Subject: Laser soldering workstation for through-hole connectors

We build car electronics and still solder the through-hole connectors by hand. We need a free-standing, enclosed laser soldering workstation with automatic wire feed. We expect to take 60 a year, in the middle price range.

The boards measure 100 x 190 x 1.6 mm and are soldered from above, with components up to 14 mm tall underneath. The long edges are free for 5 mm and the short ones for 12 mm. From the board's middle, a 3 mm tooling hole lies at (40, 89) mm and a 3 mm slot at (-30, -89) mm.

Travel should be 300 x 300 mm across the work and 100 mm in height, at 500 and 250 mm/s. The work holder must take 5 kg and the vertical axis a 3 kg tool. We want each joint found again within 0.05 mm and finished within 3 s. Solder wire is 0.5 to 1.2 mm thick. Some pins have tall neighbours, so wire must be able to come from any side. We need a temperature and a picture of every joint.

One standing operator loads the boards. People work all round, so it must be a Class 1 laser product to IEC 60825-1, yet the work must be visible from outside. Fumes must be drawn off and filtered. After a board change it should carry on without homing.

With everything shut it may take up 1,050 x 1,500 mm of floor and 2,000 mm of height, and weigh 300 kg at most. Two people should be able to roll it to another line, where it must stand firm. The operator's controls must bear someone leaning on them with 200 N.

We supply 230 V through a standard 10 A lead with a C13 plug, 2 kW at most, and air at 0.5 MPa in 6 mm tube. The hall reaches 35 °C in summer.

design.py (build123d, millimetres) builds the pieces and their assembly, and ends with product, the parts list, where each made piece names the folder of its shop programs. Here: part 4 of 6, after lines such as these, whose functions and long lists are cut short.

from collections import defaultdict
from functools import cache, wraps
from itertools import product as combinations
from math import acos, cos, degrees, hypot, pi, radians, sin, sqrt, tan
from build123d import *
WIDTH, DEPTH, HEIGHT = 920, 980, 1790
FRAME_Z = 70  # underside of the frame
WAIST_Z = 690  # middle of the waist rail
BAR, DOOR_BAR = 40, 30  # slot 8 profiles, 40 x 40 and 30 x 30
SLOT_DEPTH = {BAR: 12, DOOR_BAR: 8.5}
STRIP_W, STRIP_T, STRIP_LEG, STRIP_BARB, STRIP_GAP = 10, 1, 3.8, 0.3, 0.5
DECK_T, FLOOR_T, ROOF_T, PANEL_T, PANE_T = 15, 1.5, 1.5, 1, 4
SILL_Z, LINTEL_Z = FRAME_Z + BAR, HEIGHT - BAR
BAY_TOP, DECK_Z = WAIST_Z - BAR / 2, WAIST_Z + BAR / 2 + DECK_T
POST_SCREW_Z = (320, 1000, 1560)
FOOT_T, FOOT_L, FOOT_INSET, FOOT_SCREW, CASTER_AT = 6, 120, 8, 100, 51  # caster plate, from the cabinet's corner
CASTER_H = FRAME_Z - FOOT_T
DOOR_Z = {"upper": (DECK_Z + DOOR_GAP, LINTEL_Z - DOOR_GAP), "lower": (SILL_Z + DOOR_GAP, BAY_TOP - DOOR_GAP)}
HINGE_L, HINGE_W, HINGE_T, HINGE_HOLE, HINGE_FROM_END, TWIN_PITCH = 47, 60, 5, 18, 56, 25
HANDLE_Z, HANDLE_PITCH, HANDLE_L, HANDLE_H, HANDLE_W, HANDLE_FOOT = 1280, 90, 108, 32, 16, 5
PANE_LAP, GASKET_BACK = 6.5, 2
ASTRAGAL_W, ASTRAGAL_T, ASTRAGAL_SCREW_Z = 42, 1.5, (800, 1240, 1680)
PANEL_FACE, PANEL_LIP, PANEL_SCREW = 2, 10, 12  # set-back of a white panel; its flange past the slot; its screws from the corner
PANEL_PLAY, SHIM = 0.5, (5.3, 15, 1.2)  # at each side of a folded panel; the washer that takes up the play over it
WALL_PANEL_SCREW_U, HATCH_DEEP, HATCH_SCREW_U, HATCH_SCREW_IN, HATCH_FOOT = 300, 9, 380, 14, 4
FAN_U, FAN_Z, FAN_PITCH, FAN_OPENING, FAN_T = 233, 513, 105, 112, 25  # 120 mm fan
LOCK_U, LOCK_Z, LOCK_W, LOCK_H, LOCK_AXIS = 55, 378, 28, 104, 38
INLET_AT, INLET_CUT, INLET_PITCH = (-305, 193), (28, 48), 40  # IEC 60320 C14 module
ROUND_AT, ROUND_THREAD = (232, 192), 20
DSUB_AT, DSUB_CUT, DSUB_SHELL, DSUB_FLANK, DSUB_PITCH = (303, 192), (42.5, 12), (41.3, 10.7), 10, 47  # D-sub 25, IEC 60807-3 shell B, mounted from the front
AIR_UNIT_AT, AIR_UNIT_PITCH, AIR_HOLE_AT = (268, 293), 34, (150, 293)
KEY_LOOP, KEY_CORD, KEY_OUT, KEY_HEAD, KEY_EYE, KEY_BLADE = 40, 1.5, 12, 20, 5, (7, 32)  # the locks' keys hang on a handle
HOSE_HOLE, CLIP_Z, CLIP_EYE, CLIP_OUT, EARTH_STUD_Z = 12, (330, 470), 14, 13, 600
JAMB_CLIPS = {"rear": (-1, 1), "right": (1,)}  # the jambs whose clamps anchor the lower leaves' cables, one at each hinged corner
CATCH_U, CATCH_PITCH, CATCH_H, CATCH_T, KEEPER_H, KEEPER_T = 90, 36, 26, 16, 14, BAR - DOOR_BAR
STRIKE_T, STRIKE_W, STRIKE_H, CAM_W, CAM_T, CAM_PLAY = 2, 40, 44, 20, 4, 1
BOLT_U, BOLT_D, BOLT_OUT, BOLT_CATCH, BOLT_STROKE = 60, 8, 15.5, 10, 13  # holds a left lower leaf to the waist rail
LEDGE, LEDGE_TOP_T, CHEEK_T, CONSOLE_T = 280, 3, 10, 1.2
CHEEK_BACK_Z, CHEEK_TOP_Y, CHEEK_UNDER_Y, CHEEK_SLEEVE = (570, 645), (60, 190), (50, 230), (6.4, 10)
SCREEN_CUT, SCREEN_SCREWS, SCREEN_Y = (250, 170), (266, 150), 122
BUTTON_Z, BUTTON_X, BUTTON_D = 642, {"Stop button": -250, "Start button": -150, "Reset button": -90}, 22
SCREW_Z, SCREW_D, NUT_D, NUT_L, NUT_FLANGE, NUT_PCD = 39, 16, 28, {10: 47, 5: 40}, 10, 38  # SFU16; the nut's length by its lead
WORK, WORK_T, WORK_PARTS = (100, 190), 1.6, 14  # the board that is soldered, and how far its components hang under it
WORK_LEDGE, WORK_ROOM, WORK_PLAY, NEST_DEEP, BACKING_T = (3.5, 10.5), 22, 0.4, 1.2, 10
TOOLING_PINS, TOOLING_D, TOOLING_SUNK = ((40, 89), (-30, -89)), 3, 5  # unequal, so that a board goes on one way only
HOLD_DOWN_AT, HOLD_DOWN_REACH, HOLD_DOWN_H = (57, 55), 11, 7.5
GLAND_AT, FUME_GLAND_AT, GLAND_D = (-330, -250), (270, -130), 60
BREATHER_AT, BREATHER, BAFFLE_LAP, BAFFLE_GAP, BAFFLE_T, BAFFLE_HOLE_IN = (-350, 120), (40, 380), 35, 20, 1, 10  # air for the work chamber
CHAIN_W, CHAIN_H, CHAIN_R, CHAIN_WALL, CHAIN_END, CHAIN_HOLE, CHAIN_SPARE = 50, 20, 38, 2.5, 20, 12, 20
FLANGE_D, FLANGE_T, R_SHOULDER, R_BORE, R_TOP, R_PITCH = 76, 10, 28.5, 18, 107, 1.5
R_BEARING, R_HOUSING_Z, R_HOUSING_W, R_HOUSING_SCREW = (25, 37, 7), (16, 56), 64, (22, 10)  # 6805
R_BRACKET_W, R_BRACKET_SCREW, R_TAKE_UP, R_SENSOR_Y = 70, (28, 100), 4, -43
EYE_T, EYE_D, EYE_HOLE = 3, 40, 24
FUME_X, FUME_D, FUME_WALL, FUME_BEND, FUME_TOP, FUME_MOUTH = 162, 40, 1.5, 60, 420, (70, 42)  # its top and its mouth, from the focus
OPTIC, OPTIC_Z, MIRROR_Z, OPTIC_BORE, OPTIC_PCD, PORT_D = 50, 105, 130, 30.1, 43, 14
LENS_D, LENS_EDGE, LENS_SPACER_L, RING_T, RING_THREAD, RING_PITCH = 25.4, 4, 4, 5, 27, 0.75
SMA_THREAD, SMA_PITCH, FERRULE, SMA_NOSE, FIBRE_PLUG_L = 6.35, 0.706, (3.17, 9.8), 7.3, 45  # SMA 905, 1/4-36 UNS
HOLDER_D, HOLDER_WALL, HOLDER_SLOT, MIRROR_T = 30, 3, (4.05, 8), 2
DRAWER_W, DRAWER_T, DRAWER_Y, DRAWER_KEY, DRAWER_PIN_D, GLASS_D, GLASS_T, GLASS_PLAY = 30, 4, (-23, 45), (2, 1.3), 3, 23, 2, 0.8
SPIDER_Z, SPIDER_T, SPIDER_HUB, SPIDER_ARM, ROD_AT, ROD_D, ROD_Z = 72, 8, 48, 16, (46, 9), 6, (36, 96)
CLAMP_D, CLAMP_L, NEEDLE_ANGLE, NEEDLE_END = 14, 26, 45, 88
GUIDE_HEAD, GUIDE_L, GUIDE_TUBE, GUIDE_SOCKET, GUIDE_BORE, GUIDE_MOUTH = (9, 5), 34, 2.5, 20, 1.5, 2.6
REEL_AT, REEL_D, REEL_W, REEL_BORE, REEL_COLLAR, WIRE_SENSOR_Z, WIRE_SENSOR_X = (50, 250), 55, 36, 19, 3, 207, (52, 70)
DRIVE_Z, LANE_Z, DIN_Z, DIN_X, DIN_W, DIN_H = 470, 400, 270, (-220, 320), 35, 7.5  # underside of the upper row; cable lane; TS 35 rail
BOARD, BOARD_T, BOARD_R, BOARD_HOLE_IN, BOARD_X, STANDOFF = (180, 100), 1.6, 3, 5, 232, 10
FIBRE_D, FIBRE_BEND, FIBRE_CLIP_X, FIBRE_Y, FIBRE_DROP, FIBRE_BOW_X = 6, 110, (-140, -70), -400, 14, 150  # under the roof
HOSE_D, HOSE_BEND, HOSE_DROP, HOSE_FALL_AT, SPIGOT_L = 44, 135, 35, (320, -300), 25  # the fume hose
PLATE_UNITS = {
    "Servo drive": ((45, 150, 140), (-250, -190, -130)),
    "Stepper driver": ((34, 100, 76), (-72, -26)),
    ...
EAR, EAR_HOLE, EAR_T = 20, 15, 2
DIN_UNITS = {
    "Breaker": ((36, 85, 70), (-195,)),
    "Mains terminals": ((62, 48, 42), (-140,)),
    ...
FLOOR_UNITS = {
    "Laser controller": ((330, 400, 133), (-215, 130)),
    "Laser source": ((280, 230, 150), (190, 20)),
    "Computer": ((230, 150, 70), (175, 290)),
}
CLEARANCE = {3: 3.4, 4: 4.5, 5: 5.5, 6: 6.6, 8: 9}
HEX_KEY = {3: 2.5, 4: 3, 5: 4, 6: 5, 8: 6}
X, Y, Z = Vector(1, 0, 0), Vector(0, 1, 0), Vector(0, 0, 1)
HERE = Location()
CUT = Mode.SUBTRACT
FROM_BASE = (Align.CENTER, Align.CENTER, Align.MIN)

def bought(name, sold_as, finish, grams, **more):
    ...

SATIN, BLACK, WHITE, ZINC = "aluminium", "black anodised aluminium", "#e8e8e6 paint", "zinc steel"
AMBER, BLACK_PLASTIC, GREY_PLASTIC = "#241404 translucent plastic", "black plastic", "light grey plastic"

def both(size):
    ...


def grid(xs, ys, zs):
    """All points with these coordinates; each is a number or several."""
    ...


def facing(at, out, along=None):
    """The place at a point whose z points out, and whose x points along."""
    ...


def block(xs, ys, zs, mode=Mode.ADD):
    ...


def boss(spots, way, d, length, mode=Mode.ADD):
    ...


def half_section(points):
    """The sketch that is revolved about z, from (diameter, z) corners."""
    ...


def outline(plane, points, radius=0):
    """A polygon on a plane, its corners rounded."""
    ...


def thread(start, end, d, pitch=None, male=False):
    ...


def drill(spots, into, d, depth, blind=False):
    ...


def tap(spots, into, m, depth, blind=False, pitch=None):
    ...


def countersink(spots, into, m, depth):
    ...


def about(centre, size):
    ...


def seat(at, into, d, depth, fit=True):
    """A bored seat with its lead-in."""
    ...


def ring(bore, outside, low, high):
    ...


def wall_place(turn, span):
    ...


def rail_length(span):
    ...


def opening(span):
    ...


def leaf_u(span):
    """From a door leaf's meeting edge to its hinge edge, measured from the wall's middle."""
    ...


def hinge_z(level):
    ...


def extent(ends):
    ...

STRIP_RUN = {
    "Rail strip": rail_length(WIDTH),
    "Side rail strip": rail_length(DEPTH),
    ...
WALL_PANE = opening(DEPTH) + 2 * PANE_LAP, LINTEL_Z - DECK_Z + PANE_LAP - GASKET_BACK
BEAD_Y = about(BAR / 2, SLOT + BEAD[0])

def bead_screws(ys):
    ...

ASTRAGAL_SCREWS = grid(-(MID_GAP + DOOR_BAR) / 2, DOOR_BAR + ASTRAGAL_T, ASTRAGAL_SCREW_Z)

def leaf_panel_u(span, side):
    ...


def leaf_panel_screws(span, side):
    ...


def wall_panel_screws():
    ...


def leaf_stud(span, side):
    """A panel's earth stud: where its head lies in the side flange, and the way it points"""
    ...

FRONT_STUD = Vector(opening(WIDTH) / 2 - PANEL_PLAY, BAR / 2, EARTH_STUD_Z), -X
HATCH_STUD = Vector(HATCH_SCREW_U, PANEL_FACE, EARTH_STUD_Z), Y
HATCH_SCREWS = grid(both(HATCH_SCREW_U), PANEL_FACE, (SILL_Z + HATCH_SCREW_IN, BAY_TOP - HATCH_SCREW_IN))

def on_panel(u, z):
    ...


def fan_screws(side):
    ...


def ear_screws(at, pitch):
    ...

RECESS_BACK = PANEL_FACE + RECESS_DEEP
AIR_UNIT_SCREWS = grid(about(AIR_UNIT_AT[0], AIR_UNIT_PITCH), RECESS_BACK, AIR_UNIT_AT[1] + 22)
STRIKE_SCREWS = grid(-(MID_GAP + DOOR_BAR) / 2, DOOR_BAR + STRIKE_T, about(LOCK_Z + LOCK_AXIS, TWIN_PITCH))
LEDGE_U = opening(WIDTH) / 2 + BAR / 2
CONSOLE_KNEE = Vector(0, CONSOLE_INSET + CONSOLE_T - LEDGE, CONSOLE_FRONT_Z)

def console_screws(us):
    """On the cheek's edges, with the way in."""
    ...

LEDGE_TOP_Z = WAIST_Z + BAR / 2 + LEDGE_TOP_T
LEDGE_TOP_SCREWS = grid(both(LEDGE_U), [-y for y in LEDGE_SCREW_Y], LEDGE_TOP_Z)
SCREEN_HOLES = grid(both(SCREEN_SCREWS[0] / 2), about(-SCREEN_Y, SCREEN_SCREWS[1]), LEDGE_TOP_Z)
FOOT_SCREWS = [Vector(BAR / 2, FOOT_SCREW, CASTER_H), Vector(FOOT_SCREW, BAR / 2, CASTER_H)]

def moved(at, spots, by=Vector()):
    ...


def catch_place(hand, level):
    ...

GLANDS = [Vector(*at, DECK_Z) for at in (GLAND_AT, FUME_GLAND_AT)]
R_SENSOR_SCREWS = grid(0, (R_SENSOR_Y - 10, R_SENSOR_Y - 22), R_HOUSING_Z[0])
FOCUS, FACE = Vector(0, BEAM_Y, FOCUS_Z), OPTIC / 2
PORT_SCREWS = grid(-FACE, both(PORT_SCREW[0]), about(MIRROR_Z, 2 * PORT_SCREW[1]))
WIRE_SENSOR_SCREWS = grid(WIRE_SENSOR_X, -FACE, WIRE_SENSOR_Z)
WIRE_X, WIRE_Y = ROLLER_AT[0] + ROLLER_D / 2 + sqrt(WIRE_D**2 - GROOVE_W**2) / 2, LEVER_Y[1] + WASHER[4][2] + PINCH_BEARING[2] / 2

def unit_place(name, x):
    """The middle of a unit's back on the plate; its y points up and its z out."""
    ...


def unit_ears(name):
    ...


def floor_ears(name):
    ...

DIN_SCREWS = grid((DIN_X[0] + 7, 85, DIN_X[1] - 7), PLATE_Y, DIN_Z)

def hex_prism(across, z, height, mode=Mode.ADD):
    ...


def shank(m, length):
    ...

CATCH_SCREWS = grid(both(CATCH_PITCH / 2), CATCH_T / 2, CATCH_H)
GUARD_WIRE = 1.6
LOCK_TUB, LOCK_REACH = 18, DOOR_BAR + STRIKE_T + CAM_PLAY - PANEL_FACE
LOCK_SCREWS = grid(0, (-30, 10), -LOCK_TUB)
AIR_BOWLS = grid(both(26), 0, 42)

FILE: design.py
@bought("R home sensor", "inductive proximity switch 24 V NPN, 4 mm range, 12 x 12 x 28", BLACK_PLASTIC, 12)
def make_r_home_sensor():
    with BuildPart() as sensor:
        block(both(6), (R_SENSOR_Y - 28, R_SENSOR_Y), (R_HOUSING_Z[0] - 12, R_HOUSING_Z[0]))
        drill(R_SENSOR_SCREWS, -Z, CLEARANCE[3], 12)
    return sensor.part


@bought("Chain end", "mounting bracket for a 15 x 40 drag chain", BLACK_PLASTIC, 14, material="PA6-GF30")
def make_chain_end():
    """Lies on z = 0, open at the top; the chain leaves toward +x."""
    with BuildPart() as end:
        block(both(CHAIN_END), both(CHAIN_W / 2), (0, CHAIN_H))
        block(both(CHAIN_END), both(CHAIN_W / 2 - 2 * CHAIN_WALL), (CHAIN_WALL, CHAIN_H), CUT)
        countersink(grid(0, both(CHAIN_HOLE), CHAIN_WALL), -Z, 4, CHAIN_WALL)
    return end.part


def hanger(d, drop, wide):
    """Hangs from z = 0. The eye looks along x, and is open toward -y, so that its cable snaps in from the side."""
    half = d / 2 + 4
    with BuildPart() as clip:
        block(both(wide / 2), both(half), (-drop - half, 0))
        drill([(-wide / 2, 0, -drop)], X, d + 1, wide)
        block(both(wide / 2), (-half, 0), about(-drop, 0.8 * d), CUT)
        tap([(0, 0, 0)], -Z, 4, 6, blind=True)
    return clip.part


@bought("Fibre clip", "nylon snap-in clip for a 6 mm cable, with an M4 insert", BLACK_PLASTIC, 3, material="PA6")
def make_fibre_clip():
    return hanger(FIBRE_D, FIBRE_DROP, 8)


@bought("Hose hanger", "nylon snap-in clip for a 44 mm hose, with an M4 insert", BLACK_PLASTIC, 22, material="PA6")
def make_hose_hanger():
    return hanger(HOSE_D, HOSE_DROP, 16)


def grommet(hole, bore, wall):
    """Its flange lies on z = 0, and its lip springs out under the wall."""
    with BuildPart() as rubber:
        rim = 1.2 * hole + 2
        revolve(half_section([(bore, 3), (rim, 3), (rim, 0), (hole, 0), (hole, -wall), (hole + 1.6, -wall), (hole - 2, -wall - 3), (bore, -wall - 3)]), Axis.Z)
    return rubber.part

@bought("Deck grommet", "light-tight cable grommet for a 60 mm hole", "black rubber", 30, material="rubber EPDM")
def make_deck_grommet():
    """Its split foam core, which closes round the cables or the hose, isn't drawn"""
    return grommet(GLAND_D, GLAND_D - 8, DECK_T)


@bought("Hose grommet", "grommet for a 12 mm hole", "black rubber", 0.9, material="rubber EPDM")
def make_hose_grommet():
    return grommet(HOSE_HOLE, 6.5, PANEL_T)


@bought("Loom grommet", "grommet for a 24 mm hole", "black rubber", 3, material="rubber EPDM")
def make_loom_grommet():
    return grommet(EYE_HOLE, R_BORE + 1, EYE_T)


@bought("Cable clamp", "screw-on nylon cable clamp, 14 mm", BLACK_PLASTIC, 3, material="PA6")
def make_cable_clamp():
    """Its foot lies on z = 0 round its screw; the eye looks along y."""
    with BuildPart() as clamp:
        block(both(6), (-7, 18), (0, 2))
        block(both(CLIP_EYE / 2 + 2), (8, 18), (0, CLIP_OUT + CLIP_EYE / 2 + 2))
        drill([(0, 8, CLIP_OUT)], Y, CLIP_EYE, 10)
        drill([(0, 0, 0)], Z, CLEARANCE[5], 2)
    return clamp.part


@bought("Key", "key for a flush lock MS603", "chrome", 8, material="brass C260")
def make_key():
    """About its eye; the blade points to -x."""
    (wide, long), head = KEY_BLADE, KEY_EYE - KEY_HEAD / 2
    with BuildPart() as key:
        with BuildSketch():
            with Locations((head, 0)):
                Circle(KEY_HEAD / 2)
                SlotCenterPoint((-long / 2, 0), (0, 0), wide)
            with Locations((head - long + 8, wide / 2 + 0.5)), GridLocations(5, 0, 4, 1):
                Circle(2, mode=CUT)
            Circle(KEY_EYE / 2, mode=CUT)
        extrude(amount=1, both=True)
    return key.part


WORK_ROWS = both(27.5)
WORK_PINS = grid([x for row in WORK_ROWS for x in about(row, 5)], (-60, -30, 0, 30, 60), WORK_T)


@bought("Work board", "customer's circuit board 100 x 190 with two through-hole connectors", "#1f6b35 plastic", 100, prop=True)
def make_work_board():
    """Its tooling hole and its slot go over the fixture's pins."""
    hole, slot = (Vector(at) for at in TOOLING_PINS)
    with BuildPart() as board:
        with BuildSketch():
            RectangleRounded(*WORK, 6)
            with Locations(hole):
                Circle(TOOLING_D / 2 + 0.025, mode=CUT)
            SlotCenterPoint(slot, slot + (hole - slot).normalized() / 2, TOOLING_D + 0.05, mode=CUT)
        extrude(amount=WORK_T)
        boss(WORK_PINS, Z, 1, 1.5)
        for row in WORK_ROWS:
            block(about(row, 12), both(66), (-WORK_PARTS, 0))
    return board.part


HOLD_DOWN = "sprung swivel hold-down for circuit boards, 8 N, with M4 stud"


@bought("Hold-down post", HOLD_DOWN, "stainless steel", 3)
def make_hold_down_post():
    with BuildPart() as post:
        revolve(half_section([*shank(4, 6), (4, 0), (6, 0), (6, HOLD_DOWN_H - 1.5), (9, HOLD_DOWN_H - 1.5), (9, HOLD_DOWN_H), (0, HOLD_DOWN_H)]), Axis.Z)
        hex_prism(HEX_KEY[3], HOLD_DOWN_H, -2, CUT)
        thread((0, 0, 0), (0, 0, -6), 4, male=True)
    return post.part


@bought("Hold-down arm", HOLD_DOWN, BLACK_PLASTIC, 1)
def make_hold_down_arm():
    """The spring in its hub presses it on the board's edge, toward +x; a quarter turn frees the board."""
    low, tip = WORK_T - NEST_DEEP, HOLD_DOWN_REACH - 3
    with BuildPart() as arm:
        with BuildSketch(Plane.XY.offset(low)):
            SlotCenterPoint((tip / 2, 0), (tip, 0), 6)
        extrude(amount=2.5)
        boss([(0, 0, low)], Z, 11, HOLD_DOWN_H - 1.6 - low)
        boss([(0, 0, 0)], Z, 6.1, HOLD_DOWN_H, CUT)
    return arm.part


# ---------------------------------------------------------------- bought parts of the head
def plano_convex(crown):
    """Its flat face is z = 0."""
    with BuildPart() as lens:
        with BuildSketch(Plane.XZ):
            with BuildLine():
                Polyline((0, LENS_EDGE + crown), (0, 0), (LENS_D / 2, 0), (LENS_D / 2, LENS_EDGE), (LENS_D / 2 - 1.1, LENS_EDGE))
                TangentArc((0, LENS_EDGE + crown), (LENS_D / 2 - 1.1, LENS_EDGE), tangent=(1, 0))
            make_face()
        revolve(axis=Axis.Z)
    return lens.part


@bought("Lens", "plano-convex lens 25.4, f 63.5, coated for 400 to 2200 nm", "clear", 7, material="glass")
def make_lens():
    """The spot is smallest 60 under its flat face, through the cover glass."""
    return plano_convex(2.15)


@bought("Collimator lens", "plano-convex lens 25.4, f 50, coated for 808 to 980 nm", "clear", 7, material="glass")
def make_collimator_lens():
    """The fibre ends over the flat face, just inside the focus, which makes up for both lenses' spherical aberration; the beam leaves it 17 wide."""
    return plano_convex(2.8)


@bought("Dichroic mirror", "elliptical dichroic mirror 27 x 37 x 2, passing 808 to 980 nm and reflecting the rest at 45 degrees", "#b8d8e8 clear", 4, material="glass")
def make_dichroic_mirror():
    with BuildPart() as mirror_glass:
        with BuildSketch():
            Ellipse(18.5, 13.5)
        extrude(amount=MIRROR_T)
    return mirror_glass.part


@bought("Cover glass", "protective window 23 x 2, coated", "clear", 2, material="glass")
def make_cover_glass():
    with BuildPart() as glass:
        Cylinder(GLASS_D / 2, GLASS_T, align=FROM_BASE)
    return glass.part


PYROMETER_H, PYROMETER_ARM, CAMERA_H = 35, (20, 42), 42
PORT = facing((-FACE, 0, MIRROR_Z), -X, Z)


@bought("Pyrometer", "coaxial infrared thermometer 100 to 600 C, 24 V, with aiming screws, laser-blocking filter, imaging lens and C-mount", BLACK, 110)
def make_pyrometer():
    with BuildPart() as unit:
        block(both(20), both(20), (0, 4))
        boss([(0, 0, 4)], Z, 32, PYROMETER_H - 4)
        boss([(0, 0, PYROMETER_ARM[0])], Y, 18, PYROMETER_ARM[1])
        boss([(0, 0, PYROMETER_H)], Z, 25.4, 4)
        boss([(0, 0, 0)], Z, 20, PYROMETER_H + 4, CUT)
        thread((0, 0, PYROMETER_H), (0, 0, PYROMETER_H + 4), 25.4, 0.794, male=True)  # C-mount, 1-32 UN
        drill(moved(PORT.inverse(), PORT_SCREWS), Z, CLEARANCE[3], 4)
    return unit.part


@bought("Camera", "5 megapixel camera, C-mount, USB 5 V 3 W", "#2c3440 paint", 80)
def make_camera():
    with BuildPart() as camera:
        block(both(14.5), both(14.5), (0, CAMERA_H))
        block(both(6), both(4), (CAMERA_H, CAMERA_H + 14))
        boss([(0, 0, 0)], Z, 25.4, 6, CUT)
        thread((0, 0, 0), (0, 0, 6), 25.4, 0.794)
    return camera.part


@bought("Fibre socket", "SMA 905 bulkhead receptacle", "chrome", 3)
def make_fibre_socket():
    """Screwed in along -z."""
    with BuildPart() as socket:
        boss([(0, 0, -4)], Z, SMA_THREAD, 4 + SMA_NOSE)
        hex_prism(9, 0, 2)
        boss([(0, 0, -4)], Z, FERRULE[0] + 0.02, 4 + SMA_NOSE, CUT)
        thread((0, 0, 0), (0, 0, -4), SMA_THREAD, SMA_PITCH, male=True)
        thread((0, 0, SMA_NOSE), (0, 0, 2), SMA_THREAD, SMA_PITCH, male=True)
    return socket.part


@bought("Fibre plug", "straight high-power SMA 905 plug of a 5 m armoured 400 um fibre", "chrome", 12)
def make_fibre_plug():
    """The fibre ends at z = 0. It is 9.3 across its corners, and passes the loom's eye and the R shaft."""
    d, long = FERRULE
    with BuildPart() as plug:
        hex_prism(8, long - 4.5, 9)
        boss([(0, 0, long)], -Z, SMA_THREAD, 4.5, CUT)
        revolve(half_section([(0, 0), (d, 0), (d, long), (7.5, long), (7.5, 26), (FIBRE_D, FIBRE_PLUG_L), (0, FIBRE_PLUG_L)]), Axis.Z)
        thread((0, 0, long - 4.5), (0, 0, long), SMA_THREAD, SMA_PITCH)
    return plug.part


@bought("Air elbow", "push-in throttle elbow M5 for 4 mm tube, with locked needle, set to 5 l/min", "chrome", 9)
def make_air_elbow():
    with BuildPart() as elbow:
        boss([(0, 0, 0)], -Z, 5, 5)
        hex_prism(8, 0, 4)
        boss([(0, 0, 4)], Z, 8, 14)
        boss([(0, 0, 18)], Z, 5, 8)
        boss([(0, 0, 14)], X, 7.5, 14)
        boss([(0, 0, -5)], Z, 2.5, 20, CUT)
        boss([(0, 0, 14)], X, 4, 14, CUT)
        thread((0, 0, 0), (0, 0, -5), 5, male=True)
    return elbow.part


@bought("Wire needle", "solder wire needle holder, 6 mm shank, for 0.5 to 1.2 mm wire", "stainless steel", 9)
def make_wire_needle():
    """z runs back from the focus."""
    with BuildPart() as needle:
        revolve(half_section([(1.3, 5), (1.8, 5), (1.8, 32), (4, 36), (4, 42), (ROD_D, 44), (ROD_D, NEEDLE_END), (GUIDE_TUBE, NEEDLE_END), (GUIDE_TUBE, 60), (1.3, 59)]), Axis.Z)
    return needle.part


LAMP_END = 78


@bought("Lamp", "LED spot lamp 24 V 1 W, 6 mm stem", BLACK, 16)
def make_lamp():
    with BuildPart() as lamp:
        revolve(half_section([(0, 36), (13, 36), (13, 35), (16, 35), (16, 53), (ROD_D, 55), (ROD_D, LAMP_END), (0, LAMP_END)]), Axis.Z)
    return lamp.part


@bought("Wire sensor", "solder wire motion sensor with idler and marked disc, 24 V", BLACK_PLASTIC, 18)
def make_wire_sensor():
    with BuildPart() as sensor:
        block((WIRE_SENSOR_X[0] - 4, WIRE_SENSOR_X[1] + 4), (-FACE, -FACE + 20), about(WIRE_SENSOR_Z, 14))
        drill([(WIRE_X, WIRE_Y, WIRE_SENSOR_Z - 7)], Z, 3, 14)
        drill(WIRE_SENSOR_SCREWS, Y, CLEARANCE[3], 20)
    return sensor.part


@bought("Solder reel", "reel of 0.8 mm cored lead-free solder wire, 300 g", "#1d9a58 plastic", 320)
def make_solder_reel():
    wound = REEL_D - 7
    with BuildPart() as reel:
        revolve(half_section([(REEL_BORE, 0), (REEL_D, 0), (REEL_D, 2), (wound, 2), (wound, REEL_W - 2), (REEL_D, REEL_W - 2), (REEL_D, REEL_W), (REEL_BORE, REEL_W)]), Axis.Z)
    return reel.part


@bought("Reel screw", "knurled thumb screw DIN 653 M6x10", "stainless steel", 20)
def make_reel_screw():
    with BuildPart() as screw:
        revolve(half_section([*shank(6, 10), (6, 0), (24, 0), (24, 5), (0, 5)]), Axis.Z)
        thread((0, 0, 0), (0, 0, -10), 6, male=True)
    return screw.part


# ---------------------------------------------------------------- bought electrics
PLUG = 10  # how far plugs stand out of their units


def plate_unit(name, spigots=()):
    """A case with screw ears and cooling ribs; its plugs point down, and its hose spigots up."""
    wide, high, deep = PLATE_UNITS[name][0]
    with BuildPart() as unit:
        block(both(wide / 2), both(high / 2), (0, deep))
        block(both(wide / 2), both(high / 2 + EAR), (0, EAR_T))
        block(both(wide / 2 - 3), (-high / 2 - PLUG, -high / 2), (20, deep - 4))
        with Locations((0, high / 4, deep)), GridLocations(0, 6, 1, 3):
            Box(wide - 12, 2, 2, mode=CUT)
        drill(unit_ears(name), Z, CLEARANCE[4], EAR_T)
        for at in spigots:
            boss([(at.X, high / 2, at.Z)], Y, FUME_D, SPIGOT_L)
            boss([(at.X, high / 2, at.Z)], Y, FUME_D - 2 * FUME_WALL, SPIGOT_L, CUT)
    return unit.part


@bought("Servo drive", "AC servo drive 200 W, 220 V 1.6 A, 4.8 A peak, pulse input, separate control supply, two-channel safe torque off, brake contact", "#30343a plastic", 800)
def make_servo_drive():
    return plate_unit("Servo drive")


@bought("Stepper driver", "stepper driver 24 V 2.2 A, absolute encoder input, separate logic supply", "black paint", 220)
def make_stepper_driver():
    return plate_unit("Stepper driver")


@bought("Motion controller", "five-axis motion controller 24 V 6 W, Ethernet, 0 to 10 V output", "#3b4b66 paint", 450)
def make_motion_controller():
    return plate_unit("Motion controller")


@bought("Mains filter", "mains filter 250 V 10 A", "stainless steel", 280)
def make_mains_filter():
    return plate_unit("Mains filter")


@bought("Fume filter", "solder fume extractor with blower, HEPA and carbon filter, 230 V 100 W, 90 m3/h at 1.6 kPa", "light grey paint", 3500)
def make_fume_filter():
    """Its spigot stands under the deck's grommet."""
    name = "Fume filter"
    return plate_unit(name, moved(unit_place(name, PLATE_UNITS[name][1][0]).inverse(), GLANDS[1:]))


@bought("Air valve", "solenoid valve 3/2, 24 V 3 W, 0.8 MPa", SATIN, 180)
def make_air_valve():
    return plate_unit("Air valve")


@bought("Pressure switch", "air pressure switch 24 V, 0 to 1 MPa, with tee", BLACK_PLASTIC, 70)
def make_pressure_switch():
    return plate_unit("Pressure switch")


@bought("DIN rail", "top-hat rail TS 35 x 7.5, 540 long", ZINC, 180)
def make_din_rail():
    half = [(13.5, 0), (13.5, DIN_H - 1), (DIN_W / 2, DIN_H - 1), (DIN_W / 2, DIN_H), (12.5, DIN_H), (12.5, 1)]
    with BuildPart() as rail_bar:
        extrude(outline(Plane.YZ.offset(DIN_X[0]), half + [(-y, z) for y, z in reversed(half)]), extent(DIN_X), dir=X)
        drill(grid([at.X for at in DIN_SCREWS], 0, 0), Z, CLEARANCE[4], 1)
    return rail_bar.part


def din_unit(name):
    """Clips on a TS 35 rail that lies on z = 0; its terminals are on its upper and lower shoulders."""
    (wide, high, deep), lip = DIN_UNITS[name][0], DIN_W / 2
    half = [(lip, DIN_H), (lip, DIN_H - 1), (lip - 0.6, DIN_H - 1), (lip - 0.6, 3), (lip + 0.5, 1), (high / 2, 1), (high / 2, 0.75 * deep), (high / 4, 0.75 * deep), (high / 4, deep)]
    with BuildPart() as unit:
        extrude(outline(Plane.YZ, half + [(-y, z) for y, z in reversed(half)]), wide / 2, both=True)
    return unit.part


@bought("Breaker", "two-pole circuit breaker C10, 230 V", "white plastic", 220, material="PA6 V0")
def make_breaker():
    return din_unit("Breaker")


@bought("Mains terminals", "twelve-way terminal block 250 V 20 A, four clamps a way: live, neutral, earth", GREY_PLASTIC, 110, material="PA6 V0")
def make_mains_terminals():
    return din_unit("Mains terminals")


@bought("Contactor", "contactor 9 A, 24 V coil, mirror contact", "#45484c plastic", 300, material="PA6 V0")
def make_contactor():
    return din_unit("Contactor")


@bought("Safety relay", "two-channel safety relay 24 V 6 A, three instant contacts, three delayed by 0.3 s, signal contact, monitored reset", "#e8c414 plastic", 380, material="PA6 V0")
def make_safety_relay():
    return din_unit("Safety relay")


@bought("Power supply", "power supply 230 V to 24 V 10 A, 240 W", SATIN, 1000)
def make_power_supply():
    return din_unit("Power supply")


@bought("Supply terminals", "twenty-way fused terminal block 24 V 10 A", "#2858a8 plastic", 170, material="PA6 V0")
def make_supply_terminals():
    return din_unit("Supply terminals")


def floor_unit(name):
    """A case on two feet, with louvres in its ends; its sockets are on top, toward -y."""
    long, wide, high = FLOOR_UNITS[name][0]
    with BuildPart() as unit:
        block(both(long / 2), both(wide / 2), (0, high))
        block(both(long / 2), both(wide / 2 + EAR), (0, EAR_T))
        block(both(long / 2 - 20), (10 - wide / 2, 40 - wide / 2), (high, high + PLUG))
        with Locations(*grid(both(long / 2), 0, high / 2)), GridLocations(0, 16, 1, 6):
            Box(4, 6, high - 30, mode=CUT)
        drill(floor_ears(name), Z, CLEARANCE[4], EAR_T)
    return unit.part


@bought("Laser controller", "laser diode controller 230 V 800 VA, 50 A output, two-channel interlock with feedback contact", "light grey paint", 16000)
def make_laser_controller():
    return floor_unit("Laser controller")


@bought("Laser source", "air-cooled fibre-coupled diode laser, 50 W at 915 nm, 400 um fibre, NA 0.17", "#30343a paint", 9000)
def make_laser_source():
    return floor_unit("Laser source")


@bought("Computer", "fanless industrial computer 24 V 40 W", BLACK, 2200)
def make_computer():
    return floor_unit("Computer")


@bought("Board standoff", "STANDOFF M3x10", ZINC, 0.5)
def make_board_standoff():
    with BuildPart() as standoff:
        ring(3, 4.2, 0, STANDOFF)
    return standoff.part


@bought("Baffle spacer", "spacer sleeve 8 x 4.3 x 20", ZINC, 1.9, material="aluminium")
def make_baffle_spacer():
    with BuildPart() as spacer:
        ring(4.3, 8, 0, BAFFLE_GAP)
    return spacer.part


TOOTHED = {4: (4.3, 8, 0.5), 6: (6.4, 11, 0.7)}


def toothed_washer(m):
    bore, outside, thick = TOOTHED[m]
    with BuildPart() as washer:
        ring(bore, outside, 0, thick)
    return washer.part


@bought("Toothed washer M4", "serrated lock washer DIN 6798 A4.3", ZINC, 0.14)
def make_toothed_washer_m4():
    return toothed_washer(4)


@bought("Toothed washer M6", "serrated lock washer DIN 6798 A6.4", ZINC, 0.36)
def make_toothed_washer_m6():
    return toothed_washer(6)


@bought("Earth stud", "STUD M4x12", ZINC, 1.2)
def make_earth_stud():
    with BuildPart() as stud:
        Cylinder(2, 12, align=FROM_BASE)
    return stud.part


# ---------------------------------------------------------------- assembly: where each copy stands, what it moves with, and when it goes in
places, bodies = defaultdict(list), defaultdict(list, frame=[])
joins, joints, stops, couples, drives, springs, cables = ([] for _ in range(7))


def rounded(vector):
    return [round(v, 4) + 0 for v in vector]


class Bench:
    """A sub-assembly with its own coordinates and its steps in order."""

    def __init__(self, name, at=HERE, body="frame"):
        self.name, self.at, self.body, self.steps = name, at, body, []

    def point(self, spot):
        return (self.at * Pos(Vector(spot))).position

    def way(self, vector):
        return self.point(vector) - self.at.position

    def sub(self, name, at=HERE, body=None):
        return Bench(f"{self.name} {name}", self.at * at, body or self.body)

    def view(self, at=HERE, body=None):
        """Other coordinates for further steps of this same sub-assembly."""
        bench = Bench(self.name, self.at * at, body or self.body)
        bench.steps = self.steps
        return bench

    def copy(self, piece, at=HERE, body=None):
        places[piece].append(self.at * at)
        name = f"{piece}-{len(places[piece])}"
        bodies[body or self.body].append(name)
        return name

    def step(self, names, way=None, travel=60, then=(), **how):
        """then: further moves outward, for what goes in round a corner."""
        if then:
            how["path"] = [rounded(self.way(move)) for move in (way * travel, *then)]
        elif way and any("put" in step for step in self.steps):
            how.update({"from": rounded(self.way(way)), "travel": travel})
        self.steps.append({"put": names, **how})
        return names

    def put(self, piece, at=HERE, way=None, travel=60, body=None, **how):
        return self.step([self.copy(piece, at, body)], way, travel, **how)[0]

    def each(self, piece, spots, out, travel=30, body=None, then=()):
        """One copy at each spot, its z pointing out, the way it comes from."""
        return self.step([self.copy(piece, facing(at, out), body) for at in spots], out, travel, then)

    def screws(self, screw, spots, into, body=None, travel=None, then=()):
        return self.each(screw, spots, -into, travel or int(screw.split("x")[-1]) + 2, body, then)

    def bolts(self, screw, spots, into, grip, nut="Nut"):
        """Screws with their nuts."""
        m = screw.split(" M")[-1].split("x")[0]
        self.screws(screw, spots, into)
        self.each(f"{nut} M{m}", [at + into * grip for at in spots], into, 12)

    def clinch(self, sheet, spots, into, thick):
        """Nuts on a sheet's far side, for screws that enter it at these spots."""
        joins.extend([name, sheet, "press"] for name in self.each("Clinch nut", [at + into * thick for at in spots], into, 10))

    def clinched(self, piece, spots, into, thick, at=HERE, body=None):
        """A sheet with its nuts, ready to be fitted."""
        sheet = self.sub(f"{piece} {len(places[piece]) + 1}", at, body)
        sheet.clinch(sheet.put(piece), spots, into, thick)
        return sheet

    def earth_stud(self, sheet, at, way, thick):
        """Pressed through a sheet from its far face. The earth lead's lug, which goes under the nut, isn't drawn"""
        joins.append([self.put("Earth stud", facing(at, way), -way, 20), sheet, "press"])
        self.each("Toothed washer M4", [at + way * thick], way, 15)
        self.each("Nut M4", [at + way * (thick + TOOTHED[4][2])], way, 15)

    def slot_screws(self, screw, spots, into, grip, bar, twin=False, **way_in):
        """Screws into slot nuts, which were loaded into their bar before it went in."""
        nut = "Twin slot nut" if twin else "Slot nut M" + screw.split(" M")[-1].split("x")[0]
        for at in [(spots[0] + spots[1]) / 2] if twin else spots:
            bar.load(nut, facing(self.point(at + into * grip), self.way(-into), bar.way(Z)))
        return self.screws(screw, spots, into, bar.body, **way_in)

    def top_screws(self, spots, thick, bar, then=()):
        """Up through a folded sheet's top flange, and through the washers that are slid into the play over it."""
        self.step([self.copy("Shim washer", Pos(at + Z * thick)) for at in spots], Y, 40, then)
        self.slot_screws("Button screw M5x8", spots, Z, thick + SHIM[2], bar, then=then)

    def fit(self, sub, way=None, travel=60, **how):
        self.steps.append({"group": sub.name, "steps": sub.steps})
        self.step(["@" + sub.name], way, travel, **how)

    def bar(self, piece, at, way=None, travel=60):
        bar = Bar(f"{piece} {len(places[piece]) + 1}", self.at * at, self.body)
        bar.own = bar.put(piece)
        self.fit(bar, way, travel)
        return bar

    def joint(self, name, kind, on, at, axis, **more):
        """A joint that moves the body of the same name."""
        joints.append({"name": name, "type": kind, "on": on, "moves": name, "at": rounded(self.point(at)), "axis": rounded(self.way(axis)), **more})


class Bar(Bench):
    """A profile with the nuts in its slots."""

    def load(self, nut, at):
        if len(self.steps) == 1:
            self.step([], Z, HEIGHT)
        self.steps[1]["put"].append(self.copy(nut, self.at.inverse() * at))


def lying(left, y, z, flip=False):
    """A profile along x from its left end; its own +x points down, or up if flipped."""
    return facing((left, y, z), X, -Z) if not flip else facing((-left, y, z), -X, Z)


def fit_strips(bench, runs):
    """Each run is a strip, its bar, where it starts on the wall's face and the way it goes."""
    names = [bench.copy(piece, facing(Vector(start) + way * STRIP_GAP, way, Y.cross(way))) for piece, _, start, way in runs]
    joins.extend([name, run[1].own, "snap"] for name, run in zip(names, runs))
    bench.step(names, -Y, 10)


def hinge_runs(bar, u, level):
    low, high = hinge_z(level)
    return [
        ("End strip", bar, (u, 0, low - HINGE_L / 2), -Z),
        (f"{level.title()} hinge strip", bar, (u, 0, low + HINGE_L / 2), Z),
        ("End strip", bar, (u, 0, high + HINGE_L / 2), Z),
    ]


class Wall(Bench):
    """One side of the cabinet, seen from outside. It is screwed together flat; its top rail follows the deck."""

    def __init__(self, shop, name, turn, span, doors):
        super().__init__(name, wall_place(turn, span))
        self.span, self.doors, self.jamb_u = span, doors, opening(span) / 2 + BAR / 2
        self.side = "Side " if span == DEPTH else ""
        self.site = shop.view(self.at)  # work on this wall once it stands in the cabinet
        seat = BAR / 2 - SLOT_DEPTH[BAR]
        self.waist = self.bar((self.side + "waist rail").capitalize(), lying(-opening(span) / 2, BAR / 2, WAIST_Z))
        self.jambs = {}
        for hand in (-1, 1):
            at = Pos(hand * self.jamb_u, BAR / 2, SILL_Z) * Rot(0, 0, 90 - 90 * hand)
            self.jambs[hand] = self.bar("Ledge jamb" if name == "front" else "Jamb", at, X * hand)
            self.screws("Cap screw M8x45", [(hand * (self.jamb_u + seat), BAR / 2, WAIST_Z)], -X * hand, travel=60)
        self.bottom = self.bar("Side rail" if self.side else "Bottom rail", lying(-rail_length(span) / 2, BAR / 2, FRAME_Z + BAR / 2), -Z)
        self.screws("Cap screw M8x45", grid(both(self.jamb_u), BAR / 2, FRAME_Z + BAR / 2 - seat), Z, travel=60)
        for hand in JAMB_CLIPS.get(name, ()):
            at = Vector(hand * self.jamb_u, BAR, CLIP_Z[0])
            self.put("Cable clamp", facing(at, Y, -X), Y)
            self.slot_screws("Button screw M5x8", [at + Y * 2], -Y, 2, self.jambs[hand])

    def close_bay(self):
        panel, ((low, _), (high, _)), way_out = self.sub("panel"), wall_panel_screws(), [Y * 70, Z * HEIGHT]
        panel.earth_stud(panel.put("Front panel"), *FRONT_STUD, PANEL_T)
        self.site.fit(panel, -Y)
        self.site.slot_screws("Button screw M5x8", low, -Z, PANEL_T, self.bottom, then=way_out)
        self.site.top_screws(high, PANEL_T, self.waist, way_out)

    def close_hatch(self):
        site, panel = self.site, self.sub("panel")
        for z, out, bar in ((SILL_Z, Z, self.bottom), (BAY_TOP, -Z, self.waist)):
            spots = grid(both(HATCH_SCREW_U), BAR / 2, z)
            site.step([site.copy("Panel block", facing(at, out, X * out.Z)) for at in spots], -Y)
            site.slot_screws("Button screw M5x10", [at + out * HATCH_FOOT for at in spots], -out, HATCH_FOOT, bar, travel=40, then=[Y * -100])
        panel.earth_stud(panel.put("Wall panel"), *HATCH_STUD, PANEL_T)
        site.fit(panel, -Y)
        site.screws("Button screw M5x8", HATCH_SCREWS, Y)

    def close_top(self):
        site, z = self.site, LINTEL_Z + BAR / 2
        if "upper" not in self.doors:
            site.step([site.copy("Glazing bead", Pos(0, y, 0)) for y in BEAD_Y], Z)
            site.screws("Cap screw M4x20", bead_screws(BEAD_Y), -Z)
            glaze(site, "Wall", Pos(0, BAR / 2, DECK_Z + GASKET_BACK + WALL_PANE[1] / 2), Z, WALL_PANE[1] + 20)
        self.top = site.bar("Side rail" if self.side else "Top rail", lying(-rail_length(self.span) / 2, BAR / 2, z, flip=True), Z)
        site.screws("Cap screw M8x45", grid(both(self.jamb_u), BAR / 2, HEIGHT - SLOT_DEPTH[BAR]), -Z, travel=60)
        if "upper" in self.doors:
            stop = site.put((self.side + "light stop").capitalize(), HERE, -Y)
            joins.extend([stop, other, "glue"] for other in ("Deck-1", self.top.own, *(bar.own for bar in self.jambs.values())))

    def cover_slots(self):
        rail_strip, start = (self.side + "rail strip").capitalize(), -rail_length(self.span) / 2
        runs = [(rail_strip, self.bottom, (start, 0, FRAME_Z + BAR / 2), X), (rail_strip, self.top, (start, 0, LINTEL_Z + BAR / 2), X)]
        if self.name != "front":
            runs.append(((self.side + "waist strip").capitalize(), self.waist, (-opening(self.span) / 2, 0, WAIST_Z), X))
        for hand, bar in self.jambs.items():
            u = hand * self.jamb_u
            if len(self.doors) == 2:
                runs += hinge_runs(bar, u, "lower")[:2] + hinge_runs(bar, u, "upper")[1:]
                runs.append(("Deck strip", bar, (u, 0, hinge_z("lower")[1] + HINGE_L / 2), Z))
            else:
                runs += hinge_runs(bar, u, "upper") if self.doors else [("Jamb strip", bar, (u, 0, SILL_Z), Z)]
        fit_strips(self.site, runs)


def glaze(bench, kind, at, way, travel):
    glazing = bench.sub("glazing", at * Rot(90, 0, 0))
    glazing.put(f"{kind} pane")
    glazing.put(f"{kind} gasket", in_place="wound")
    bench.fit(glazing, way, travel)


def fitting(u, z, y=PANEL_FACE):
    """The place of a panel fitting."""
    return facing((u, y, z), -Y, X)


def fit_fan(door, hand):
    at = fitting(hand * FAN_U, FAN_Z)
    door.put("Fan", at, Y)
    door.put("Fan guard", at, -Y)
    door.bolts("Button screw M4x35", [p - Y * GUARD_WIRE for p in fan_screws(hand)], Y, GUARD_WIRE + PANEL_T + FAN_T, "Locknut")


def fit_lock(door, name):
    lock = door.view(fitting(LOCK_U, LOCK_Z))
    axis = Pos(0, LOCK_AXIS)
    lock.step([lock.copy("Lock housing"), lock.copy("Lock spindle", axis, name)], Z)
    lock.put("Lock clamp", HERE, -Z)
    lock.screws("Button screw M4x8", [p - Z * 1.5 for p in LOCK_SCREWS], Z)
    lock.put("Lock cam", axis, -Z, 10, name)
    lock.screws("Button screw M5x8", [(0, LOCK_AXIS, -LOCK_REACH - CAM_T)], Z, name)
    # the key frees the handle, which swings out and turns the cam; only the turn is drawn
    lock.joint(name, "hinge", door.body, (0, LOCK_AXIS, 0), -Z, range=[0, 90])


def fit_panel(door, wall, hand, rails):
    """The white panel of a lower leaf, with all that it carries."""
    kind = (("Inlet", "Lock"), ("Side", "Recess"))[bool(wall.side)][hand > 0]
    sheet = door.sub("panel")
    panel = sheet.put(f"{kind} door panel")
    sheet.earth_stud(panel, *leaf_stud(wall.span, hand), PANEL_T)
    if kind == "Recess":
        box = sheet.put("Recess box", HERE, Y)
        joins.extend([[panel, box, "weld"], [sheet.put("Hose grommet", fitting(*AIR_HOLE_AT, RECESS_BACK), -Y, 100), box, "snap"]])
    door.fit(sheet, Y)
    (low, _), (high, _) = leaf_panel_screws(wall.span, hand)
    door.slot_screws("Button screw M5x8", low, -Z, PANEL_T, rails[0])
    door.top_screws(high, PANEL_T, rails[1])
    if not wall.side:
        fit_fan(door, hand)
    if kind == "Inlet":
        door.put("Mains inlet", fitting(*INLET_AT), -Y)
        door.bolts("Button screw M3x8", [p - Y * 3 for p in ear_screws(INLET_AT, INLET_PITCH)], Y, 3 + PANEL_T)
    if kind == "Lock":
        door.put("Round socket", fitting(*ROUND_AT), -Y)
        door.each("Socket nut", [on_panel(*ROUND_AT) + Y * PANEL_T], Y)
        door.put("Service socket", fitting(*DSUB_AT), -Y)
        door.each("Jack post", [p - Y for p in ear_screws(DSUB_AT, DSUB_PITCH)], -Y)
        door.each("Nut M3", [p + Y * PANEL_T for p in ear_screws(DSUB_AT, DSUB_PITCH)], Y)
    if kind == "Recess":
        at = fitting(*AIR_UNIT_AT, RECESS_BACK)
        door.step([door.copy("Air unit body", at), *(door.copy("Air unit bowl", at * facing(p - Y * 28, -Y)) for p in AIR_BOWLS)], -Y, 100)
        door.screws("Button screw M4x8", [p + Y * PANEL_T for p in AIR_UNIT_SCREWS], -Y)
        door.each("Nut M4", [p - Y * 2 for p in AIR_UNIT_SCREWS], -Y, 6, then=[Z * 30, Y * -100])
    if hand > 0:
        fit_lock(door, f"{wall.name} lock")


def hang_keys(bench):
    """On a loop of cord round the handle's lower leg."""
    keys = bench.view(Pos(HANDLE_L / 2 - HANDLE_PITCH - sqrt(KEY_LOOP**2 - HANDLE_W**2) / 2, 0, KEY_OUT))
    for turn in both(7):
        keys.put("Key", Rot(0, 0, turn) * Pos(-(KEY_LOOP + KEY_EYE) / 2, 0, 0) * Rot(90, 0, 0), Z)
    ways = [X.rotate(Axis.Z, turn) for turn in range(0, 361, 45)]
    through = [[keys.body, rounded(keys.point(way * (KEY_LOOP + KEY_CORD) / 2)), rounded(keys.way(Z.cross(way)))] for way in ways]
    cables.append({"d": KEY_CORD, "finish": "white plastic", "through": through})


def build_leaf(wall, level, hand):
    """One leaf; hand is +1 for the right one, seen from outside."""
    name = f"{wall.name} {level} {'right' if hand > 0 else 'left'} door"
    door, middle = Bench(name, wall.at, name), DOOR_BAR / 2
    (low, high), (left, right) = DOOR_Z[level], leaf_panel_u(wall.span, hand)
    rail_z, kind = (low + middle, high - middle), (wall.side + "door").capitalize()
    stiles, rails = {}, []

    def add_stile(u, out):
        stiles[out * hand] = door.bar(f"{level.title()} stile", Pos(u, middle, low) * Rot(0, 0, 90 - 90 * out), X * out)

    def screw_stile(u, out):
        door.screws("Cap screw M6x40", grid(u + out * (middle - SLOT_DEPTH[DOOR_BAR]), middle, rail_z), -X * out, travel=50)

    add_stile(left - middle, -1)
    rails = [door.bar(f"{kind} rail", lying(left, middle, z), X) for z in rail_z]
    screw_stile(left - middle, -1)
    if level == "upper":
        glaze(door, kind, Pos((left + right) / 2, middle, (low + high) / 2), X, right - left + 20)
    add_stile(right + middle, 1)
    screw_stile(right + middle, 1)

    meeting_u, hinge_u = hand * (leaf_u(wall.span)[0] + middle), hand * (leaf_u(wall.span)[1] - middle)
    runs = [(f"{kind} rail strip", bar, (left, 0, z), X) for bar, z in zip(rails, rail_z)] + hinge_runs(stiles[1], hinge_u, level)
    if level == "upper":
        runs += [("Strip under handle", stiles[-1], (meeting_u, 0, low), Z), ("Strip over handle", stiles[-1], (meeting_u, 0, high), -Z)]
        runs.append(("Handle strip", stiles[-1], (meeting_u, 0, HANDLE_Z - STRIP_RUN["Handle strip"] / 2), Z))
    else:
        runs.append(("Lower stile strip", stiles[-1], (meeting_u, 0, low), Z))
    fit_strips(door, runs)
    if level == "upper":
        at = facing((meeting_u, 0, HANDLE_Z), -Y, Z)
        door.put("Handle", at, -Y)
        door.slot_screws("Cap screw M6x12", grid(meeting_u, -HANDLE_FOOT, about(HANDLE_Z, HANDLE_PITCH)), Y, HANDLE_FOOT, stiles[-1])
        if wall.side and hand > 0:
            hang_keys(door.view(at))
        if hand < 0:
            door.put("Astragal", HERE, Y)
            door.slot_screws("Button screw M5x8", ASTRAGAL_SCREWS, -Y, ASTRAGAL_T, stiles[-1])
    else:
        fit_panel(door, wall, hand, rails)
        clamps = grid(hinge_u, DOOR_BAR, CLIP_Z[1] if wall.side else CLIP_Z)
        door.step([door.copy("Cable clamp", facing(at, Y, -X)) for at in clamps], Y)
        door.slot_screws("Button screw M5x8", [at + Y * 2 for at in clamps], -Y, 2, stiles[1])
    if level == "lower" and hand < 0:
        door.put("Lock strike", HERE, Y)
        door.slot_screws("Button screw M5x8", STRIKE_SCREWS, -Y, STRIKE_T, stiles[-1], twin=True)
    keeper = door.put("Switch actuator" if level == "upper" else "Catch keeper", facing((hand * CATCH_U, DOOR_BAR, rail_z[0]), Y, X), Y)
    door.slot_screws("Countersunk screw M5x16", grid(about(hand * CATCH_U, TWIN_PITCH), BAR, rail_z[0]), -Y, KEEPER_T, rails[0], twin=True)
    return door, stiles[1], rails[1], keeper


def fit_bolt(wall, door, rail):
    """Shot up behind the waist rail, it holds the left leaf, to which the lock holds the right one."""
    name, site = f"{wall.name} bolt", wall.site
    spot = Vector(-BOLT_U, DOOR_BAR, DOOR_Z["lower"][1] - DOOR_BAR / 2)
    unit = [site.copy("Bolt housing", facing(spot, Y, -X), door.body), site.copy("Bolt pin", Pos(spot + Y * BOLT_OUT), name)]
    site.step(unit, Y, 30, then=[Z * HEIGHT])
    site.slot_screws("Countersunk screw M5x16", [spot + Vector(u, KEEPER_T) for u in both(TWIN_PITCH / 2)], -Y, KEEPER_T, rail, twin=True, travel=40, then=[Z * HEIGHT])
    site.joint(name, "slide", door.body, spot + Y * BOLT_OUT, -Z, range=[0, BOLT_STROKE], holds_by=unit)  # by its own spring


def hang_doors(wall, level):
    """The two leaves are offered up as a pair, the lower ones locked together."""
    site, pair, leaves = wall.site, wall.sub(f"{level} doors"), {}
    for hand in (-1, 1):
        door, _, _, keeper = leaves[hand] = build_leaf(wall, level, hand)
        pair.fit(door, X)
        at = catch_place(hand, level)
        catch = site.put("Door switch" if level == "upper" else "Door catch", at, Z, 20)
        site.screws("Cap screw M4x35" if level == "upper" else "Cap screw M4x30", [at.position + p for p in CATCH_SCREWS], -Z)
        stops.append({"joint": door.body, "at": 0, "between": [keeper, catch]})
    site.fit(pair, -Y, 150)
    for hand, (door, stile, rail, _) in leaves.items():
        stile_u = hand * (leaf_u(wall.span)[1] - DOOR_BAR / 2)
        pin_u = stile_u + hand * HINGE_HOLE
        for z in hinge_z(level):
            at = Pos(pin_u, -HINGE_T, z) * Rot(0, 90 - 90 * hand, 0)
            hinge = site.step([site.copy("Hinge frame leaf", at), site.copy("Hinge door leaf", at, door.body)], -Y, 20)
            for u, bar in ((stile_u, stile), (hand * wall.jamb_u, wall.jambs[hand])):
                site.slot_screws("Countersunk screw M5x12", grid(u, -HINGE_T, about(z, TWIN_PITCH)), Y, HINGE_T, bar, twin=True)
        first = {f"{wall.name} lock": 90} if level == "lower" else {}
        if hand < 0:
            first[leaves[1][0].body] = 90
        if hand < 0 and level == "lower":
            fit_bolt(wall, door, rail)
            first[f"{wall.name} bolt"] = BOLT_STROKE
        site.joint(door.body, "hinge", "frame", (pin_u, -HINGE_T, sum(DOOR_Z[level]) / 2), Z * hand, range=[0, 180], **({"after": first} if first else {}))
        stops.append({"joint": door.body, "at": 180, "between": hinge})

def fit_ledge(wall):
    site, seat = wall.site, BAR / 2 - SLOT_DEPTH[BAR]
    ledge = wall.sub("ledge")
    rail = ledge.bar("Ledge rail", lying(-opening(WIDTH) / 2, BAR / 2 - LEDGE, WAIST_Z))
    arms = []
    for hand in (-1, 1):
        u = hand * LEDGE_U
        arms.append(ledge.bar("Ledge arm", facing((u, 0, WAIST_Z), -Y, X), X * hand))
        ledge.screws("Cap screw M8x45", [(u + hand * seat, BAR / 2 - LEDGE, WAIST_Z)], -X * hand, travel=60)
        ledge.each("Cheek sleeve", grid(u, [-y for y in CHEEK_TOP_Y], WAIST_Z - seat), -Z)
        ledge.put("Ledge cheek", Pos(u, 0, 0), -Z)
        ledge.screws("Cap screw M6x40", grid(u, [-y for y in CHEEK_TOP_Y], WAIST_Z + seat), -Z, travel=55)
        joins.append([ledge.put("Arm cap", facing((u, -LEDGE, WAIST_Z), -Y, X), -Y), arms[-1].own, "press"])
    joins.append([ledge.put("Waist strip", lying(STRIP_GAP - opening(WIDTH) / 2, -LEDGE, WAIST_Z), -Y, 10), rail.own, "snap"])
    site.each("Cheek sleeve", grid(both(LEDGE_U), SLOT_DEPTH[BAR], CHEEK_BACK_Z), -Y)
    site.fit(ledge, -Y)
    for hand, arm in zip((-1, 1), arms):
        at = facing((hand * (LEDGE_U + BAR / 2), -STRIP_GAP, WAIST_Z), -Y, Z * hand)
        joins.append([site.put("Ledge strip", at, X * hand), arm.own, "snap"])
        site.screws("Cap screw M6x40", grid(hand * LEDGE_U, BAR / 2 + seat, CHEEK_BACK_Z), -Y, travel=70, then=[X * -60 * hand, Z * HEIGHT])
    cover = wall.sub("console")
    cover.put("Console cover")
    for piece, u in BUTTON_X.items():
        cover.each(piece, [(u, CONSOLE_KNEE.Y - CONSOLE_T, BUTTON_Z)], -Y)
        cover.put("Break contacts" if piece == "Stop button" else "Make contact", facing((u, CONSOLE_KNEE.Y, BUTTON_Z), -Y), Y, 20)
    site.fit(cover, -Z, 90)
    for spots, way in console_screws(both(LEDGE_U)):
        site.screws("Button screw M4x10", [p - way * CONSOLE_T for p in spots], way)
    site.fit(wall.clinched("Ledge top", SCREEN_HOLES, -Z, LEDGE_TOP_T), Z)
    for arm, spots in zip(arms, (LEDGE_TOP_SCREWS[:2], LEDGE_TOP_SCREWS[2:])):
        site.slot_screws("Button screw M6x10", spots, -Z, LEDGE_TOP_T, arm)
    site.put("Touch screen", Pos(0, -SCREEN_Y, LEDGE_TOP_Z), Z)
    site.screws("Countersunk screw M4x10", [p + Z * 5 for p in SCREEN_HOLES], -Z)


def fit_corner(before, after):
    """The post between two walls, the first to the left of it seen from outside, and the caster under it."""
    site, u = before.site, rail_length(before.span) / 2
    post = site.bar("Post", Pos(u + BAR / 2, BAR / 2, FRAME_Z) * Rot(0, 0, -90), X - Y)
    for wall, hand in ((before, 1), (after, -1)):
        spots = grid(hand * (wall.jamb_u - BAR / 2 + SLOT_DEPTH[BAR]), BAR / 2, POST_SCREW_Z)
        wall.site.slot_screws("Button screw M6x35", spots, X * hand, BAR - SLOT_DEPTH[BAR], post, travel=55, then=[Y * -100])
    joins.append([site.put("Post cap", Pos(u + BAR / 2, BAR / 2, HEIGHT) * Rot(0, 0, -90), Z), post.own, "press"])
    corner, stem = Pos(before.span / 2, 0) * Rot(0, 0, 90), Vector(CASTER_AT, CASTER_AT, CASTER_H)
    foot = before.sub("foot", corner)
    foot.put("Caster plate")
    caster = foot.view(foot.at.inverse() * Pos(foot.point(stem)))
    caster.step([caster.copy(f"Caster {part}") for part in ("frame", "wheel", "thumbwheel", "pad")], -Z, 20)
    foot.put("Thin nut M12", Pos(stem + Z * FOOT_T), Z)
    site.fit(foot, -Z, 20)
    for at, wall in zip(FOOT_SCREWS, (before, after)):
        site.view(corner).slot_screws("Countersunk screw M6x14", [at], Z, FOOT_T, wall.bottom)


def screw_to_rails(shop, screw, spots, grip, bars):
    """Screws down into the top slots of whichever of these bars lies under each."""
    for at in spots:
        bar = min(bars, key=lambda bar: (at - bar.at.position).cross(bar.way(Z)).length)
        shop.slot_screws(screw, [at], -Z, grip, bar)


def tidy(steps):
    """A bar without nuts needs no group."""
    out, alone = [], {}
    for step in steps:
        if "group" in step and len(step["steps"]) == 1:
            alone["@" + step["group"]] = step["steps"][0]["put"]
        elif "group" in step:
            out.append({**step, "steps": tidy(step["steps"])})
        else:
            out.append({**step, "put": alone.get(step["put"][0], step["put"])})
    return out


def along_screw(x, y=0):
    """A place on a module's screw axis: z runs toward the motor, and y up from the bed."""
    return facing((x, y, SCREW_Z), X, Y)


def put_bearing(bench, kind, at, way, turning, still=None, travel=60):
    return bench.step([bench.copy(f"{kind} bearing inner", at, turning), bench.copy(f"{kind} bearing outer", at, still)], way, travel)


def put_dowels(bench, size, spots, out, sunk, into_copy):
    """Pressed into one piece; the other slips over them."""
    for name in bench.each(f"Dowel {size}", [at - out * sunk for at in spots], out, 30):
        joins.append([name, into_copy, "press"])


def put_locators(bench, size, spots, out, into_copy, dowel=None):
    """A dowel and a diamond pin, each pressed in by half its length; dowel: the size and the depth of a longer one.
    The lands stand square to the line between the two, so that the distance of their holes may scatter."""
    (first, second), sunk = spots, int(size.split("x")[1]) / 2
    dowel_size, dowel_sunk = dowel or (size, sunk)
    put_dowels(bench, dowel_size, [first], out, dowel_sunk, into_copy)
    joins.append([bench.put(f"Diamond pin {size}", facing(second - out * sunk, out, first - second), out, 30), into_copy, "press"])
